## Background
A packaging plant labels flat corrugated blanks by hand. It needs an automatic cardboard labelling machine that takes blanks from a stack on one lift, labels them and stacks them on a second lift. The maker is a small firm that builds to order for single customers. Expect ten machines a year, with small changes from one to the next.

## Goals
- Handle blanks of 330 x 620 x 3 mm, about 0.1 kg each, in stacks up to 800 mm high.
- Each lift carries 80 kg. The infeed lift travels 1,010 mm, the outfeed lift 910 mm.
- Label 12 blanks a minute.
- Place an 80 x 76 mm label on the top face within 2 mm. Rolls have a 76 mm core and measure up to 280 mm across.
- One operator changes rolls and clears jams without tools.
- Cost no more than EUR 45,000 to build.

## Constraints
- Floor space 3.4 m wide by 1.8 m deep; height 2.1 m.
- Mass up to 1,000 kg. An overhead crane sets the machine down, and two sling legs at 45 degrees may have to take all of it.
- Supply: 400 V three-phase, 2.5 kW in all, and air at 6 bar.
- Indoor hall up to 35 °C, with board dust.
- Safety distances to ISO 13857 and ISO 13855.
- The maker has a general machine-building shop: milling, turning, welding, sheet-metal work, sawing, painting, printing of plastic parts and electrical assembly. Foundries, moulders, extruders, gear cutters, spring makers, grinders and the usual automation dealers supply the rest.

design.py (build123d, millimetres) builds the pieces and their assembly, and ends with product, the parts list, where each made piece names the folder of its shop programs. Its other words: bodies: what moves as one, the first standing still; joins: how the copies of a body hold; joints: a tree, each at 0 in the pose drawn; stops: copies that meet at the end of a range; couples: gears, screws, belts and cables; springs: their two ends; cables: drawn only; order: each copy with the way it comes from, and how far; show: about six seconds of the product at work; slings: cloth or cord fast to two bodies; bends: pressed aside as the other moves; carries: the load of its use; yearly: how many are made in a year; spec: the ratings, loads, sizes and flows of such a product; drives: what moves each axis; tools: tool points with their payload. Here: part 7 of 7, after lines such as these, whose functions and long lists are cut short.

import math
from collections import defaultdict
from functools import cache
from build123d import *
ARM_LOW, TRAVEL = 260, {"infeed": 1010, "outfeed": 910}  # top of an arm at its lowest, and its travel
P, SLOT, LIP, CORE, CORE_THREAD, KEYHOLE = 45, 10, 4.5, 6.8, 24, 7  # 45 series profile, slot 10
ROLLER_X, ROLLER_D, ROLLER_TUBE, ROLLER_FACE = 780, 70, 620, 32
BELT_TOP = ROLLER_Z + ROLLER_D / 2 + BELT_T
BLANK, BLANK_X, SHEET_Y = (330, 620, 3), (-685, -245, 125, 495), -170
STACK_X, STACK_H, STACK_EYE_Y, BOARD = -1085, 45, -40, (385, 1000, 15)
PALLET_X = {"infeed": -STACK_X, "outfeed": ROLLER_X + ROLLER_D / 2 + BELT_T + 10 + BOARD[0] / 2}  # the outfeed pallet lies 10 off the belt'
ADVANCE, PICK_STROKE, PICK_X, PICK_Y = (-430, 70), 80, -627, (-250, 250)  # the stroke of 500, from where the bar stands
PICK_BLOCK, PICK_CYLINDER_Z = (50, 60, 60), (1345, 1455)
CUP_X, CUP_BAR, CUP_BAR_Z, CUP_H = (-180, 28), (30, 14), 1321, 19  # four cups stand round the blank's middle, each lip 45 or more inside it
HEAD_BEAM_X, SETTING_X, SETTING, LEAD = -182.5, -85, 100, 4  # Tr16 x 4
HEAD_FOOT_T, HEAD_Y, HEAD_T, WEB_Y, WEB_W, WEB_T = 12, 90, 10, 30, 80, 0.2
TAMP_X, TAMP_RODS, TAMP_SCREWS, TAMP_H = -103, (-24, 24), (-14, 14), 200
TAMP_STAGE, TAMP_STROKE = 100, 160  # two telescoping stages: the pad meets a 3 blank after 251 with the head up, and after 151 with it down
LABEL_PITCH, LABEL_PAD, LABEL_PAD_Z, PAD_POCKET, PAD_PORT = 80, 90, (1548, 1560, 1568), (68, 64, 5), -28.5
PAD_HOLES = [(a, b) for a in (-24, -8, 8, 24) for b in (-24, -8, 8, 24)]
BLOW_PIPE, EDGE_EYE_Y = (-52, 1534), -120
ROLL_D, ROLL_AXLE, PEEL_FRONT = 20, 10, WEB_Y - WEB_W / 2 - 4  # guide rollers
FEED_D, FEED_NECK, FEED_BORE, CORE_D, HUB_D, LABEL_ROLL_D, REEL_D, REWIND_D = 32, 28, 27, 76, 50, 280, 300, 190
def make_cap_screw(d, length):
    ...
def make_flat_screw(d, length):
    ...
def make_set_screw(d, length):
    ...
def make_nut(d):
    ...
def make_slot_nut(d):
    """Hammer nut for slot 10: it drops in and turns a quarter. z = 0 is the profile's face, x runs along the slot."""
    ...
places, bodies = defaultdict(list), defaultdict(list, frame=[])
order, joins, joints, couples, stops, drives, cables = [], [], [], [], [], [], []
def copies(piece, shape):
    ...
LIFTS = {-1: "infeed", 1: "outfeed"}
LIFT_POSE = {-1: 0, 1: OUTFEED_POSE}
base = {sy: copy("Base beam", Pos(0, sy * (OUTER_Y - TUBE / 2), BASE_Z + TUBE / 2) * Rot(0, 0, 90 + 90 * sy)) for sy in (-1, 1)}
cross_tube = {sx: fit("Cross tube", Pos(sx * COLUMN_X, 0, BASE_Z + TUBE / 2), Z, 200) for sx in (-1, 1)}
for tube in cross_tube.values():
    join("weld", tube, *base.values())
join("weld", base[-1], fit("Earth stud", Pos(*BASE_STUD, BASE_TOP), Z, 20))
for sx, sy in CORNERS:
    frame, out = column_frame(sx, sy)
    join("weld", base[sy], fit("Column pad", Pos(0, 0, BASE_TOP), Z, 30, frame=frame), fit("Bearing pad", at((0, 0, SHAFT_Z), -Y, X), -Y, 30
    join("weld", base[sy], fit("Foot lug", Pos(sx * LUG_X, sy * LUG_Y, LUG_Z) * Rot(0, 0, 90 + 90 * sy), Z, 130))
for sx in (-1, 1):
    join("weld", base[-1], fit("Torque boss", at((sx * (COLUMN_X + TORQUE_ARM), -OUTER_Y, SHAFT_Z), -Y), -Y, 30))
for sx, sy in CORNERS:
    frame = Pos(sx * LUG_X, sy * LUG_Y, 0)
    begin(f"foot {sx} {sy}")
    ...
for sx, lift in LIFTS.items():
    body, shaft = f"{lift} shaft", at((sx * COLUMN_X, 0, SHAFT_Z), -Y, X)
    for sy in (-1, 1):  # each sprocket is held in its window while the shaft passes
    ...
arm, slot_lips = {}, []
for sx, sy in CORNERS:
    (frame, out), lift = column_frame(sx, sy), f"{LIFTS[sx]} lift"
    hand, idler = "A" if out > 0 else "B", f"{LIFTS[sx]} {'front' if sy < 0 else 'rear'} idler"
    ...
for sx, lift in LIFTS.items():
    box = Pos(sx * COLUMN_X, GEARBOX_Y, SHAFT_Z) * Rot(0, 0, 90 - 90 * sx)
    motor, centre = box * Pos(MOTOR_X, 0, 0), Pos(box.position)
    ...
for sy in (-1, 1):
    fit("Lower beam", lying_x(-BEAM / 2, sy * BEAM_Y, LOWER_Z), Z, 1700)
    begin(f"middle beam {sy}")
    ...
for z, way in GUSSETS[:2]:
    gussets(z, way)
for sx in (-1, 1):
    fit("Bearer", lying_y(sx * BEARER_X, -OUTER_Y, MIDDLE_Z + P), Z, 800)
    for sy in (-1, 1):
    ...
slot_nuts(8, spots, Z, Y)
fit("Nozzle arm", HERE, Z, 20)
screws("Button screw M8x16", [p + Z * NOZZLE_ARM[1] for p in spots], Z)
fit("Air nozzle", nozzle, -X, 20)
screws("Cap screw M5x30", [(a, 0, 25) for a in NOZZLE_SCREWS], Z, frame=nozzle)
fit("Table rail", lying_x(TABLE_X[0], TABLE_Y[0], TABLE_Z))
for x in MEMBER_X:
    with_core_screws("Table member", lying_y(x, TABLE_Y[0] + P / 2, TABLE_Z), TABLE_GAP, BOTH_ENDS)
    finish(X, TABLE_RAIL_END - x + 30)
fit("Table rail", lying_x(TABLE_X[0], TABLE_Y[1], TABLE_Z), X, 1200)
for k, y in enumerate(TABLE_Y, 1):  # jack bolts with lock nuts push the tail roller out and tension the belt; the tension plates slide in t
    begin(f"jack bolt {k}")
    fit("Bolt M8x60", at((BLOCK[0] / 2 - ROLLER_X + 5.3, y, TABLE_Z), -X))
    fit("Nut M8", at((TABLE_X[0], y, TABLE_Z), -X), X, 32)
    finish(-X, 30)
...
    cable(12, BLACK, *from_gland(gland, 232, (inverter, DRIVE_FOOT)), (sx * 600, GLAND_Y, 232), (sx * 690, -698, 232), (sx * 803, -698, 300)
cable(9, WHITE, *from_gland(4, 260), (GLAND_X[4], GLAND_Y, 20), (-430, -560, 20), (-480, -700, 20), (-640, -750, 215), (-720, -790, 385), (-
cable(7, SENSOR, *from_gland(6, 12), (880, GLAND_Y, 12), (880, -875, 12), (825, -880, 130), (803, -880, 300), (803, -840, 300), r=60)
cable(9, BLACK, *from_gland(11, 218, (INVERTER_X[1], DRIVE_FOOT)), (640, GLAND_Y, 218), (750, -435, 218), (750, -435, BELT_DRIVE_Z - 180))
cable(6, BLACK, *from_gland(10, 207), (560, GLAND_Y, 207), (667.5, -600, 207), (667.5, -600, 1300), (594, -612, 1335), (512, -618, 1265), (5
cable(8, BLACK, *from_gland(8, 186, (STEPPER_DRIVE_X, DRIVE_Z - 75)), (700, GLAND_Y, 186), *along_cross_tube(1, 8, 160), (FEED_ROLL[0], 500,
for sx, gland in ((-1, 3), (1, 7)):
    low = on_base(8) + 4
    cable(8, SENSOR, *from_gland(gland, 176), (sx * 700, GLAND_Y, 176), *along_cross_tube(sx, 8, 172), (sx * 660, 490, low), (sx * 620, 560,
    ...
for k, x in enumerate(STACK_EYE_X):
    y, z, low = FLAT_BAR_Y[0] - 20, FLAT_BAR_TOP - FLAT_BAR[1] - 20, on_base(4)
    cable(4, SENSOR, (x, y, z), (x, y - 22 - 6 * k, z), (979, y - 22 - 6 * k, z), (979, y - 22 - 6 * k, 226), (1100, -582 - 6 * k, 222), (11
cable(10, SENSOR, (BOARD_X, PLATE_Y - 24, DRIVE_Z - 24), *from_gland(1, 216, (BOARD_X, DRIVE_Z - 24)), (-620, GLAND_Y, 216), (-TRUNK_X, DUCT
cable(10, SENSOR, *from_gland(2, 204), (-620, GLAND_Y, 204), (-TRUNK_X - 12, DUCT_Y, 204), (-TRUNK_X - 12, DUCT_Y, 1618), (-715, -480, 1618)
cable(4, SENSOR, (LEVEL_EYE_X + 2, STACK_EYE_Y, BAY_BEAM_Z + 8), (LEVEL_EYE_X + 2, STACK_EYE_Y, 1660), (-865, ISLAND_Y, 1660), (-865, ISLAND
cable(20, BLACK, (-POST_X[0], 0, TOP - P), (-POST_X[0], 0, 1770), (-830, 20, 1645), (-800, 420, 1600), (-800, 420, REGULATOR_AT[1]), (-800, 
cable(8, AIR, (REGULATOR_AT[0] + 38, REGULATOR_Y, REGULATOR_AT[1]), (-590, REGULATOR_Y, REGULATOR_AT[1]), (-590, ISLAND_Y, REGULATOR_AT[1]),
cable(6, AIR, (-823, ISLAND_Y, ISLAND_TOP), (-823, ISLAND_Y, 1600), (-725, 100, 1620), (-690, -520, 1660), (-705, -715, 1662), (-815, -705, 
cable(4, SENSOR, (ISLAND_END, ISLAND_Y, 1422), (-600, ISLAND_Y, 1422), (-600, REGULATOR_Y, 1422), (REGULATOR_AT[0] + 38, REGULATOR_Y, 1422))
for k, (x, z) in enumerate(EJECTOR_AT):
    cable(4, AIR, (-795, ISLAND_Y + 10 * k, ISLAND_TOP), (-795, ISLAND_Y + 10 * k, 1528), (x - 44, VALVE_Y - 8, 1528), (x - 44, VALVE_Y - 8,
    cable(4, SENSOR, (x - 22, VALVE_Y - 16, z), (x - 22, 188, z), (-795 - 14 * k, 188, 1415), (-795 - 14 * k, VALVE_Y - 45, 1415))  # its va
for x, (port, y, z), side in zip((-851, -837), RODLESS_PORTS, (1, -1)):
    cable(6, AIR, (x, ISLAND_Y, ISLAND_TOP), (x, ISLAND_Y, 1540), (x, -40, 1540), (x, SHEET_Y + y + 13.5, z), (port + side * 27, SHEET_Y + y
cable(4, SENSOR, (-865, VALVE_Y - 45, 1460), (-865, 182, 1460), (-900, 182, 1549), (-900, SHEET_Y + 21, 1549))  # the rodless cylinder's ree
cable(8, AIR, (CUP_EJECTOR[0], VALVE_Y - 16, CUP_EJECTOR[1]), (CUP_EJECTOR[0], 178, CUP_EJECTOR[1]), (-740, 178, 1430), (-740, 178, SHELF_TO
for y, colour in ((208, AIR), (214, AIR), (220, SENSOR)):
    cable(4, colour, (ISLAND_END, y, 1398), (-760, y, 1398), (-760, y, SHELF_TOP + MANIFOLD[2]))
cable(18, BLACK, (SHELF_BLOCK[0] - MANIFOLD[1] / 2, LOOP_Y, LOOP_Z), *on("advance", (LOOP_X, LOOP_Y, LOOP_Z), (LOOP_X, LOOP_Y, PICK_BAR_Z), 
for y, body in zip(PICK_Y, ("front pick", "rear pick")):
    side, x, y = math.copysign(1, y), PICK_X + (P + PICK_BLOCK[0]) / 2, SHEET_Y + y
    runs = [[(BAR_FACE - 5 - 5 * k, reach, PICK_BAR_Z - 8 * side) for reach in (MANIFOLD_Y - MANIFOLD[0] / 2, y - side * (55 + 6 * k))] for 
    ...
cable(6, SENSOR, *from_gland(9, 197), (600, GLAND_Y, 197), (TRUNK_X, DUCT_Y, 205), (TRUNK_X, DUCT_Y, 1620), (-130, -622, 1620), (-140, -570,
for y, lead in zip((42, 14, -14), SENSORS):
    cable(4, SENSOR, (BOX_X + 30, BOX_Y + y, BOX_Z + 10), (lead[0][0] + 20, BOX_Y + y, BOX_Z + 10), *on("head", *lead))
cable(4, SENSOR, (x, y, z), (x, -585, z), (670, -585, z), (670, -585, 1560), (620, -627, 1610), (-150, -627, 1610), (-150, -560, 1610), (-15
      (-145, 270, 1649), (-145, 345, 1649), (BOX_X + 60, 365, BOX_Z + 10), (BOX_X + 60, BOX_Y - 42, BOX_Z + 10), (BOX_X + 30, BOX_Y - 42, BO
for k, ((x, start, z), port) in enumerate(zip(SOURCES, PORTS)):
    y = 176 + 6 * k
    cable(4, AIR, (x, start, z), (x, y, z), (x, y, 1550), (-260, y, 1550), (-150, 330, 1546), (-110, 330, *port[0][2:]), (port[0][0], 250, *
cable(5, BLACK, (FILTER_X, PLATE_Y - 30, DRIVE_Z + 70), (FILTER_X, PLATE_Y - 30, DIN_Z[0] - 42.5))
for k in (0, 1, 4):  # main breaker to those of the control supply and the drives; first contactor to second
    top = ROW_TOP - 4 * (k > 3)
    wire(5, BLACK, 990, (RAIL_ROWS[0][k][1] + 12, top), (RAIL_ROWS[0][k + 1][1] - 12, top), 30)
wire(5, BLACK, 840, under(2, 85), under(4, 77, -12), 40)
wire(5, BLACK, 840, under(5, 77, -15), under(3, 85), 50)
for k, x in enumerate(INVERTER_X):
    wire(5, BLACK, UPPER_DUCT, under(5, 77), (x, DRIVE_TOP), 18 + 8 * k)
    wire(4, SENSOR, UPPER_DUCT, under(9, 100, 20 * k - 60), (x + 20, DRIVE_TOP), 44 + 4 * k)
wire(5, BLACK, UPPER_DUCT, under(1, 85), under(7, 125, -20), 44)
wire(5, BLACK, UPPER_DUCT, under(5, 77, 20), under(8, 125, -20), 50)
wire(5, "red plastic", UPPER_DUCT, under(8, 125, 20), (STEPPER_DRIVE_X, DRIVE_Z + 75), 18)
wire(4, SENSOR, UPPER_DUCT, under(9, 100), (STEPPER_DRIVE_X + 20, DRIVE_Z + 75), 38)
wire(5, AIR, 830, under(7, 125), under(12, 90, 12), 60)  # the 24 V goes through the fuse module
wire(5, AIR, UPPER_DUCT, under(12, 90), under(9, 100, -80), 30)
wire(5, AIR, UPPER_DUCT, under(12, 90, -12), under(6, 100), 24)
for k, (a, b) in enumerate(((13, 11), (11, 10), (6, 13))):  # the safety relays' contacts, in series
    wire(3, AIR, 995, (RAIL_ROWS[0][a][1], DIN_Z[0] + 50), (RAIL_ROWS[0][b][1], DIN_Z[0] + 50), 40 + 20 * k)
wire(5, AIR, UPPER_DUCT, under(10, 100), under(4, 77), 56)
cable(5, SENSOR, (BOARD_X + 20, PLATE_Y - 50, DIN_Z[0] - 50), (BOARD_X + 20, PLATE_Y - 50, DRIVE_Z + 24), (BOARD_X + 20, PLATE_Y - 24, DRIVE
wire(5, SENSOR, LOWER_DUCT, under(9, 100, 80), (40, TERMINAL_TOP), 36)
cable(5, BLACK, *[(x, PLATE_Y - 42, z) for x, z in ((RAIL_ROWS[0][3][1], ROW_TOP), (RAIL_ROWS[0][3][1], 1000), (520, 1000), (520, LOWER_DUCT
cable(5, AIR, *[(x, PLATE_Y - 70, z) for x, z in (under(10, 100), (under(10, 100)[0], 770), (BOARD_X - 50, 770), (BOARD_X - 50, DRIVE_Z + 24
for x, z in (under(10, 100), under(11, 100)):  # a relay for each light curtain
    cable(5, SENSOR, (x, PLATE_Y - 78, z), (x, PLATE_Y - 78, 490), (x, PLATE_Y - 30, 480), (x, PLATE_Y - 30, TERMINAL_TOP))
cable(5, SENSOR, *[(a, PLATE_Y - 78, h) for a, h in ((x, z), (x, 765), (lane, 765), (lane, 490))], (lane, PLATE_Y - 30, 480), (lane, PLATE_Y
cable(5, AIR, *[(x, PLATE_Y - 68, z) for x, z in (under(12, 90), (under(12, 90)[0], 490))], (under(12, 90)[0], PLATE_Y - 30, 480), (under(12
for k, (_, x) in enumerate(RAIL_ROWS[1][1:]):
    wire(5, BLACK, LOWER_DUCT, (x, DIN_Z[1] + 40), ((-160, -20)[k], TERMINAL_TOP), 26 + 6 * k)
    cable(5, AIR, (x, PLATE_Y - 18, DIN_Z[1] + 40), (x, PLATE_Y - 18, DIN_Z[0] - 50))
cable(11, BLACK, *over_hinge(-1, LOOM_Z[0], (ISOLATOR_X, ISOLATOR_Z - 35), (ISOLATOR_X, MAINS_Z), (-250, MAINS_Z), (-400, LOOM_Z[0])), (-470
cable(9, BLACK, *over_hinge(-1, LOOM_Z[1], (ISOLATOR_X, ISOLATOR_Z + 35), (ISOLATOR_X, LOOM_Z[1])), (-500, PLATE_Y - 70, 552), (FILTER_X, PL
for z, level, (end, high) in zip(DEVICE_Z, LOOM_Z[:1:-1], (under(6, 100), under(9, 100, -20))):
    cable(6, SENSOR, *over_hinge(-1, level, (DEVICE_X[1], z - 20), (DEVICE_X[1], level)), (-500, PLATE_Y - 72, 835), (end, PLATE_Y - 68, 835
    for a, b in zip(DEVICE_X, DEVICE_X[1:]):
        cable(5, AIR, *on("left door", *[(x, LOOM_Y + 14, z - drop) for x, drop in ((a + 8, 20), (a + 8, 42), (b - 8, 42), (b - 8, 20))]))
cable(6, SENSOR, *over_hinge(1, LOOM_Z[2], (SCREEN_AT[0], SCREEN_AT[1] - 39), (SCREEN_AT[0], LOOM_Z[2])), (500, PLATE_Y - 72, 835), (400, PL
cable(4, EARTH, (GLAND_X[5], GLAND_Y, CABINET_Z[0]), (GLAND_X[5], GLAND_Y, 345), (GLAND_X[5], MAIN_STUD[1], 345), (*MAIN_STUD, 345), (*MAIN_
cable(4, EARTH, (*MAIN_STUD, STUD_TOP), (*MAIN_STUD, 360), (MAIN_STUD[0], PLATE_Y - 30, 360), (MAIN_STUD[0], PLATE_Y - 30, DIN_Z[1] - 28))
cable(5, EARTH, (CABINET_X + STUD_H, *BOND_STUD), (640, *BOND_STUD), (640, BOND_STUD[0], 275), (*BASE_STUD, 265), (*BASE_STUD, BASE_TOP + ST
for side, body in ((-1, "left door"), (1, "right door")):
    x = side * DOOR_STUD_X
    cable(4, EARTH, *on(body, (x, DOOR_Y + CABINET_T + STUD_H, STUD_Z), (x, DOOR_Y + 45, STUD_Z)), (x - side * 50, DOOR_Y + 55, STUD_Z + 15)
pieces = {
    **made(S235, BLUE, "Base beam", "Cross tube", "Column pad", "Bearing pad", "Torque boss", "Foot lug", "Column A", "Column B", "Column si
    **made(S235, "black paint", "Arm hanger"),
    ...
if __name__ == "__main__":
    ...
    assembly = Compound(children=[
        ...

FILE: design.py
        *copies("Cap screw M5x20", make_cap_screw(5, 20)),  # Cap screw M5x20
        *copies("Cap screw M5x30", make_cap_screw(5, 30)),  # Cap screw M5x30
        *copies("Cap screw M5x35", make_cap_screw(5, 35)),  # Cap screw M5x35
        *copies("Cap screw M5x40", make_cap_screw(5, 40)),  # Cap screw M5x40
        *copies("Cap screw M6x20", make_cap_screw(6, 20)),  # Cap screw M6x20
        *copies("Cap screw M6x30", make_cap_screw(6, 30)),  # Cap screw M6x30
        *copies("Cap screw M6x35", make_cap_screw(6, 35)),  # Cap screw M6x35
        *copies("Cap screw M6x45", make_cap_screw(6, 45)),  # Cap screw M6x45
        *copies("Cap screw M6x50", make_cap_screw(6, 50)),  # Cap screw M6x50
        *copies("Cap screw M6x60", make_cap_screw(6, 60)),  # Cap screw M6x60
        *copies("Cap screw M6x70", make_cap_screw(6, 70)),  # Cap screw M6x70
        *copies("Cap screw M8x16", make_cap_screw(8, 16)),  # Cap screw M8x16
        *copies("Cap screw M8x20", make_cap_screw(8, 20)),  # Cap screw M8x20
        *copies("Cap screw M8x25", make_cap_screw(8, 25)),  # Cap screw M8x25
        *copies("Cap screw M8x30", make_cap_screw(8, 30)),  # Cap screw M8x30
        *copies("Cap screw M10x25", make_cap_screw(10, 25)),  # Cap screw M10x25
        *copies("Cap screw M10x30", make_cap_screw(10, 30)),  # Cap screw M10x30
        *copies("Flat screw M4x20", make_flat_screw(4, 20)),  # Flat screw M4x20
        *copies("Flat screw M5x16", make_flat_screw(5, 16)),  # Flat screw M5x16
        *copies("Flat screw M5x20", make_flat_screw(5, 20)),  # Flat screw M5x20
        *copies("Flat screw M6x20", make_flat_screw(6, 20)),  # Flat screw M6x20
        *copies("Flat screw M6x25", make_flat_screw(6, 25)),  # Flat screw M6x25
        *copies("Flat screw M8x20", make_flat_screw(8, 20)),  # Flat screw M8x20
        *copies("Flat screw M8x30", make_flat_screw(8, 30)),  # Flat screw M8x30
        *copies("Flat screw M8x80", make_flat_screw(8, 80)),  # Flat screw M8x80
        *copies("Nut M4", make_nut(4)),  # Nut M4
        *copies("Nut M6", make_nut(6)),  # Nut M6
        *copies("Nut M8", make_nut(8)),  # Nut M8
        *copies("Nut M20", make_nut(20)),  # Nut M20
        *copies("Set screw M4x8", make_set_screw(4, 8)),  # Set screw M4x8
        *copies("Set screw M5x6", make_set_screw(5, 6)),  # Set screw M5x6
        *copies("Set screw M5x8", make_set_screw(5, 8)),  # Set screw M5x8
        *copies("Set screw M5x16", make_set_screw(5, 16)),  # Set screw M5x16
        *copies("Set screw M6x6", make_set_screw(6, 6)),  # Set screw M6x6
        *copies("Set screw M8x10", make_set_screw(8, 10)),  # Set screw M8x10
        *copies("Slot nut M4", make_slot_nut(4)),  # Slot nut M4
        *copies("Slot nut M5", make_slot_nut(5)),  # Slot nut M5
        *copies("Slot nut M6", make_slot_nut(6)),  # Slot nut M6
        *copies("Slot nut M8", make_slot_nut(8)),  # Slot nut M8
    ])

BELT_STEP = math.degrees(1 / (ROLLER_D / 2))  # degrees of the roller for a mm of belt
TAMP = LABEL_PAD_Z[0] - BELT_TOP - BLANK[2]  # the pad's way to the blank
PICK_LEVEL = CUP_BAR_Z - CUP_H - PICK_STROKE - (pallet.position.Z + BOARD[2] + STACK_H)  # the lift's way until the cups meet the stack
LABEL_STEP, REEL_STEP = [math.degrees(2 * LABEL_PITCH / d) for d in (FEED_D, LABEL_ROLL_D)]  # degrees for one label
product = {
    "name": "Automatic cardboard labelling machine",
    "yearly": 10,
    "pieces": pieces,

    "bodies": bodies,
    "joins": joins,
    "joints": joints,
    "couples": couples,
    "stops": stops,
    "springs": springs,
    "bends": [*[[web[0], part] for part in dancer_roller], *slot_lips],
    "slings": [[band, "frame", "dancer"]],
    "drives": drives,
    "tools": [
        *[{"on": arm[sx, -1], "at": [sx * PALLET_X[LIFTS[sx]], SHEET_Y, ARM_LOW + LIFT_POSE[sx]], "payload_kg": 80} for sx in LIFTS],
        *[{"on": f"Cup bar-{k}", "at": [PICK_X + (P + PICK_BLOCK[0]) / 2 + sum(CUP_X) / 2, SHEET_Y + y, CUP_BAR_Z - CUP_H], "payload_kg": 0.5} for k, y in enumerate(PICK_Y, 1)],
        {"on": label_pad, "at": [TAMP_X, WEB_Y, LABEL_PAD_Z[0]], "payload_kg": 0.01},
    ],
    "carries": [{"on": [arm[sx, -1], arm[sx, 1]], "newtons": 800} for sx in LIFTS],
    # Supply rails
    #   400 V 3~, 2.5 kW: mains cable 5 x 2.5, door isolator 25 A, filter 10 A, main breaker and three branch breakers C6; inverters and brakes hang behind two safety contactors in series
    #   48 V, 10 A: stepper supply, also behind the contactors
    #   24 V, 10 A: control supply, then the fuse module's four branches of 2 A: PLC and touch panel; safety relays and door devices, and over the relays and the board's 1 A fuse the valves; infeed sensors; outfeed sensors, head and encoder
    #   earth: main stud, earth terminals and back plate, both doors, the base; each motor by its cable
    #   heat: about 175 W leave through 2.6 m2 of cabinet wall, at 12 K
    #   air, 6 bar: overhead line, filter regulator with soft-start and dump valve, valve island; a throttle at every cylinder port sets its speed
    # Loads and inputs
    #   infeed and outfeed motor, 1.1 A, 1.9 A peak: inverters 1 and 3, screened 4 x 1.5 in conduit; in use their current limit is set to a lift force of 1500 N
    #   their brakes, 230 V 25 W: brake relays 1 and 2, a lead 3 x 1 each
    #   belt motor, 0.6 A: inverter 2, screened 4 x 1.5; its encoder: PLC counter, screened 8 x 0.25
    #   label stepper, 5.8 A: stepper drive, screened 4 x 1.5
    #   seven valves with one coil and a return spring, 1 W each (advance, pick, label pad, two ejectors, blow pipe, nozzle): seven outputs of the interface board, multicore 18 x 0.5 to the island
    #   dump valve, 2 W: the board's eighth output, same multicore
    #   reed, vacuum and pressure switches: the island's sockets, a second multicore 12 x 0.5 with their 24 V, terminal row, PLC inputs
    #   end and overtravel switches: PLC inputs, over the two junction boxes
    #   stack barriers: over the junction boxes straight to the inverters' enable for going up, so a dark, dirty or unplugged barrier stops the lift
    #   emergency stop (door loom), infeed and outfeed light curtain (junction boxes), the sliding pane's guard switch (head's junction box): a two-channel safety relay each; their contacts in series drop the contactors, and with them the brakes, and the valves' supply, which vents the air
    "cables": cables,
    "order": order,
    "show": [
        {"move": {"infeed lift": PICK_LEVEL, "outfeed lift": 55, "advance": ADVANCE[0]}, "seconds": 1.5},
        {"move": {"front pick": -PICK_STROKE, "rear pick": -PICK_STROKE, "belt": 150 * BELT_STEP, **dict.fromkeys(BLANKS, 150), "label feed": LABEL_STEP, "reel": -REEL_STEP}, "seconds": 0.8},
        {"move": {"front pick": 0, "rear pick": 0, "tamp stage": -TAMP_STAGE, "label pad": TAMP_STAGE - TAMP}, "seconds": 0.6},
        {"move": {"tamp stage": 0, "label pad": 0}, "seconds": 0.6},
        {"move": {"advance": ADVANCE[1], "belt": BLANK_PITCH * BELT_STEP, **dict.fromkeys(BLANKS, BLANK_PITCH), "label feed": 2 * LABEL_STEP, "reel": -2 * REEL_STEP}, "seconds": 1.2},
        {"move": {"outfeed lift": -600, "infeed lift": PICK_LEVEL + BLANK[2], "head": -3 * LEAD}, "seconds": 1.6},
    ],
    "spec": {
        "size": [3000, None, 1870], "grams": 865000, "volts": 400, "watts": 2500,
        "work": [{"drive": f"{lift} lift", "by": "motor", "out": f"{lift} lift", "travel": travel, "newtons": 800, "rated": 4000} for lift, travel in TRAVEL.items()],
        "flows": [
            {"of": "air", "bar": 2, "in": [BLOW_PIPE[0], HEAD_Y + HEAD_T + 12, BLOW_PIPE[1]], "out": (pipe * Pos(3.5, 0, WEB_Y - PEEL_FRONT)).position, "bore": 1},
            {"of": "air", "bar": 0.5, "in": [TAMP_X + PAD_HOLES[0][0], WEB_Y + PAD_HOLES[0][1], LABEL_PAD_Z[0] + 1], "out": [TAMP_X + PAD_PORT, WEB_Y, LABEL_PAD_Z[2] + 12], "bore": 2},
        ],
    },
}
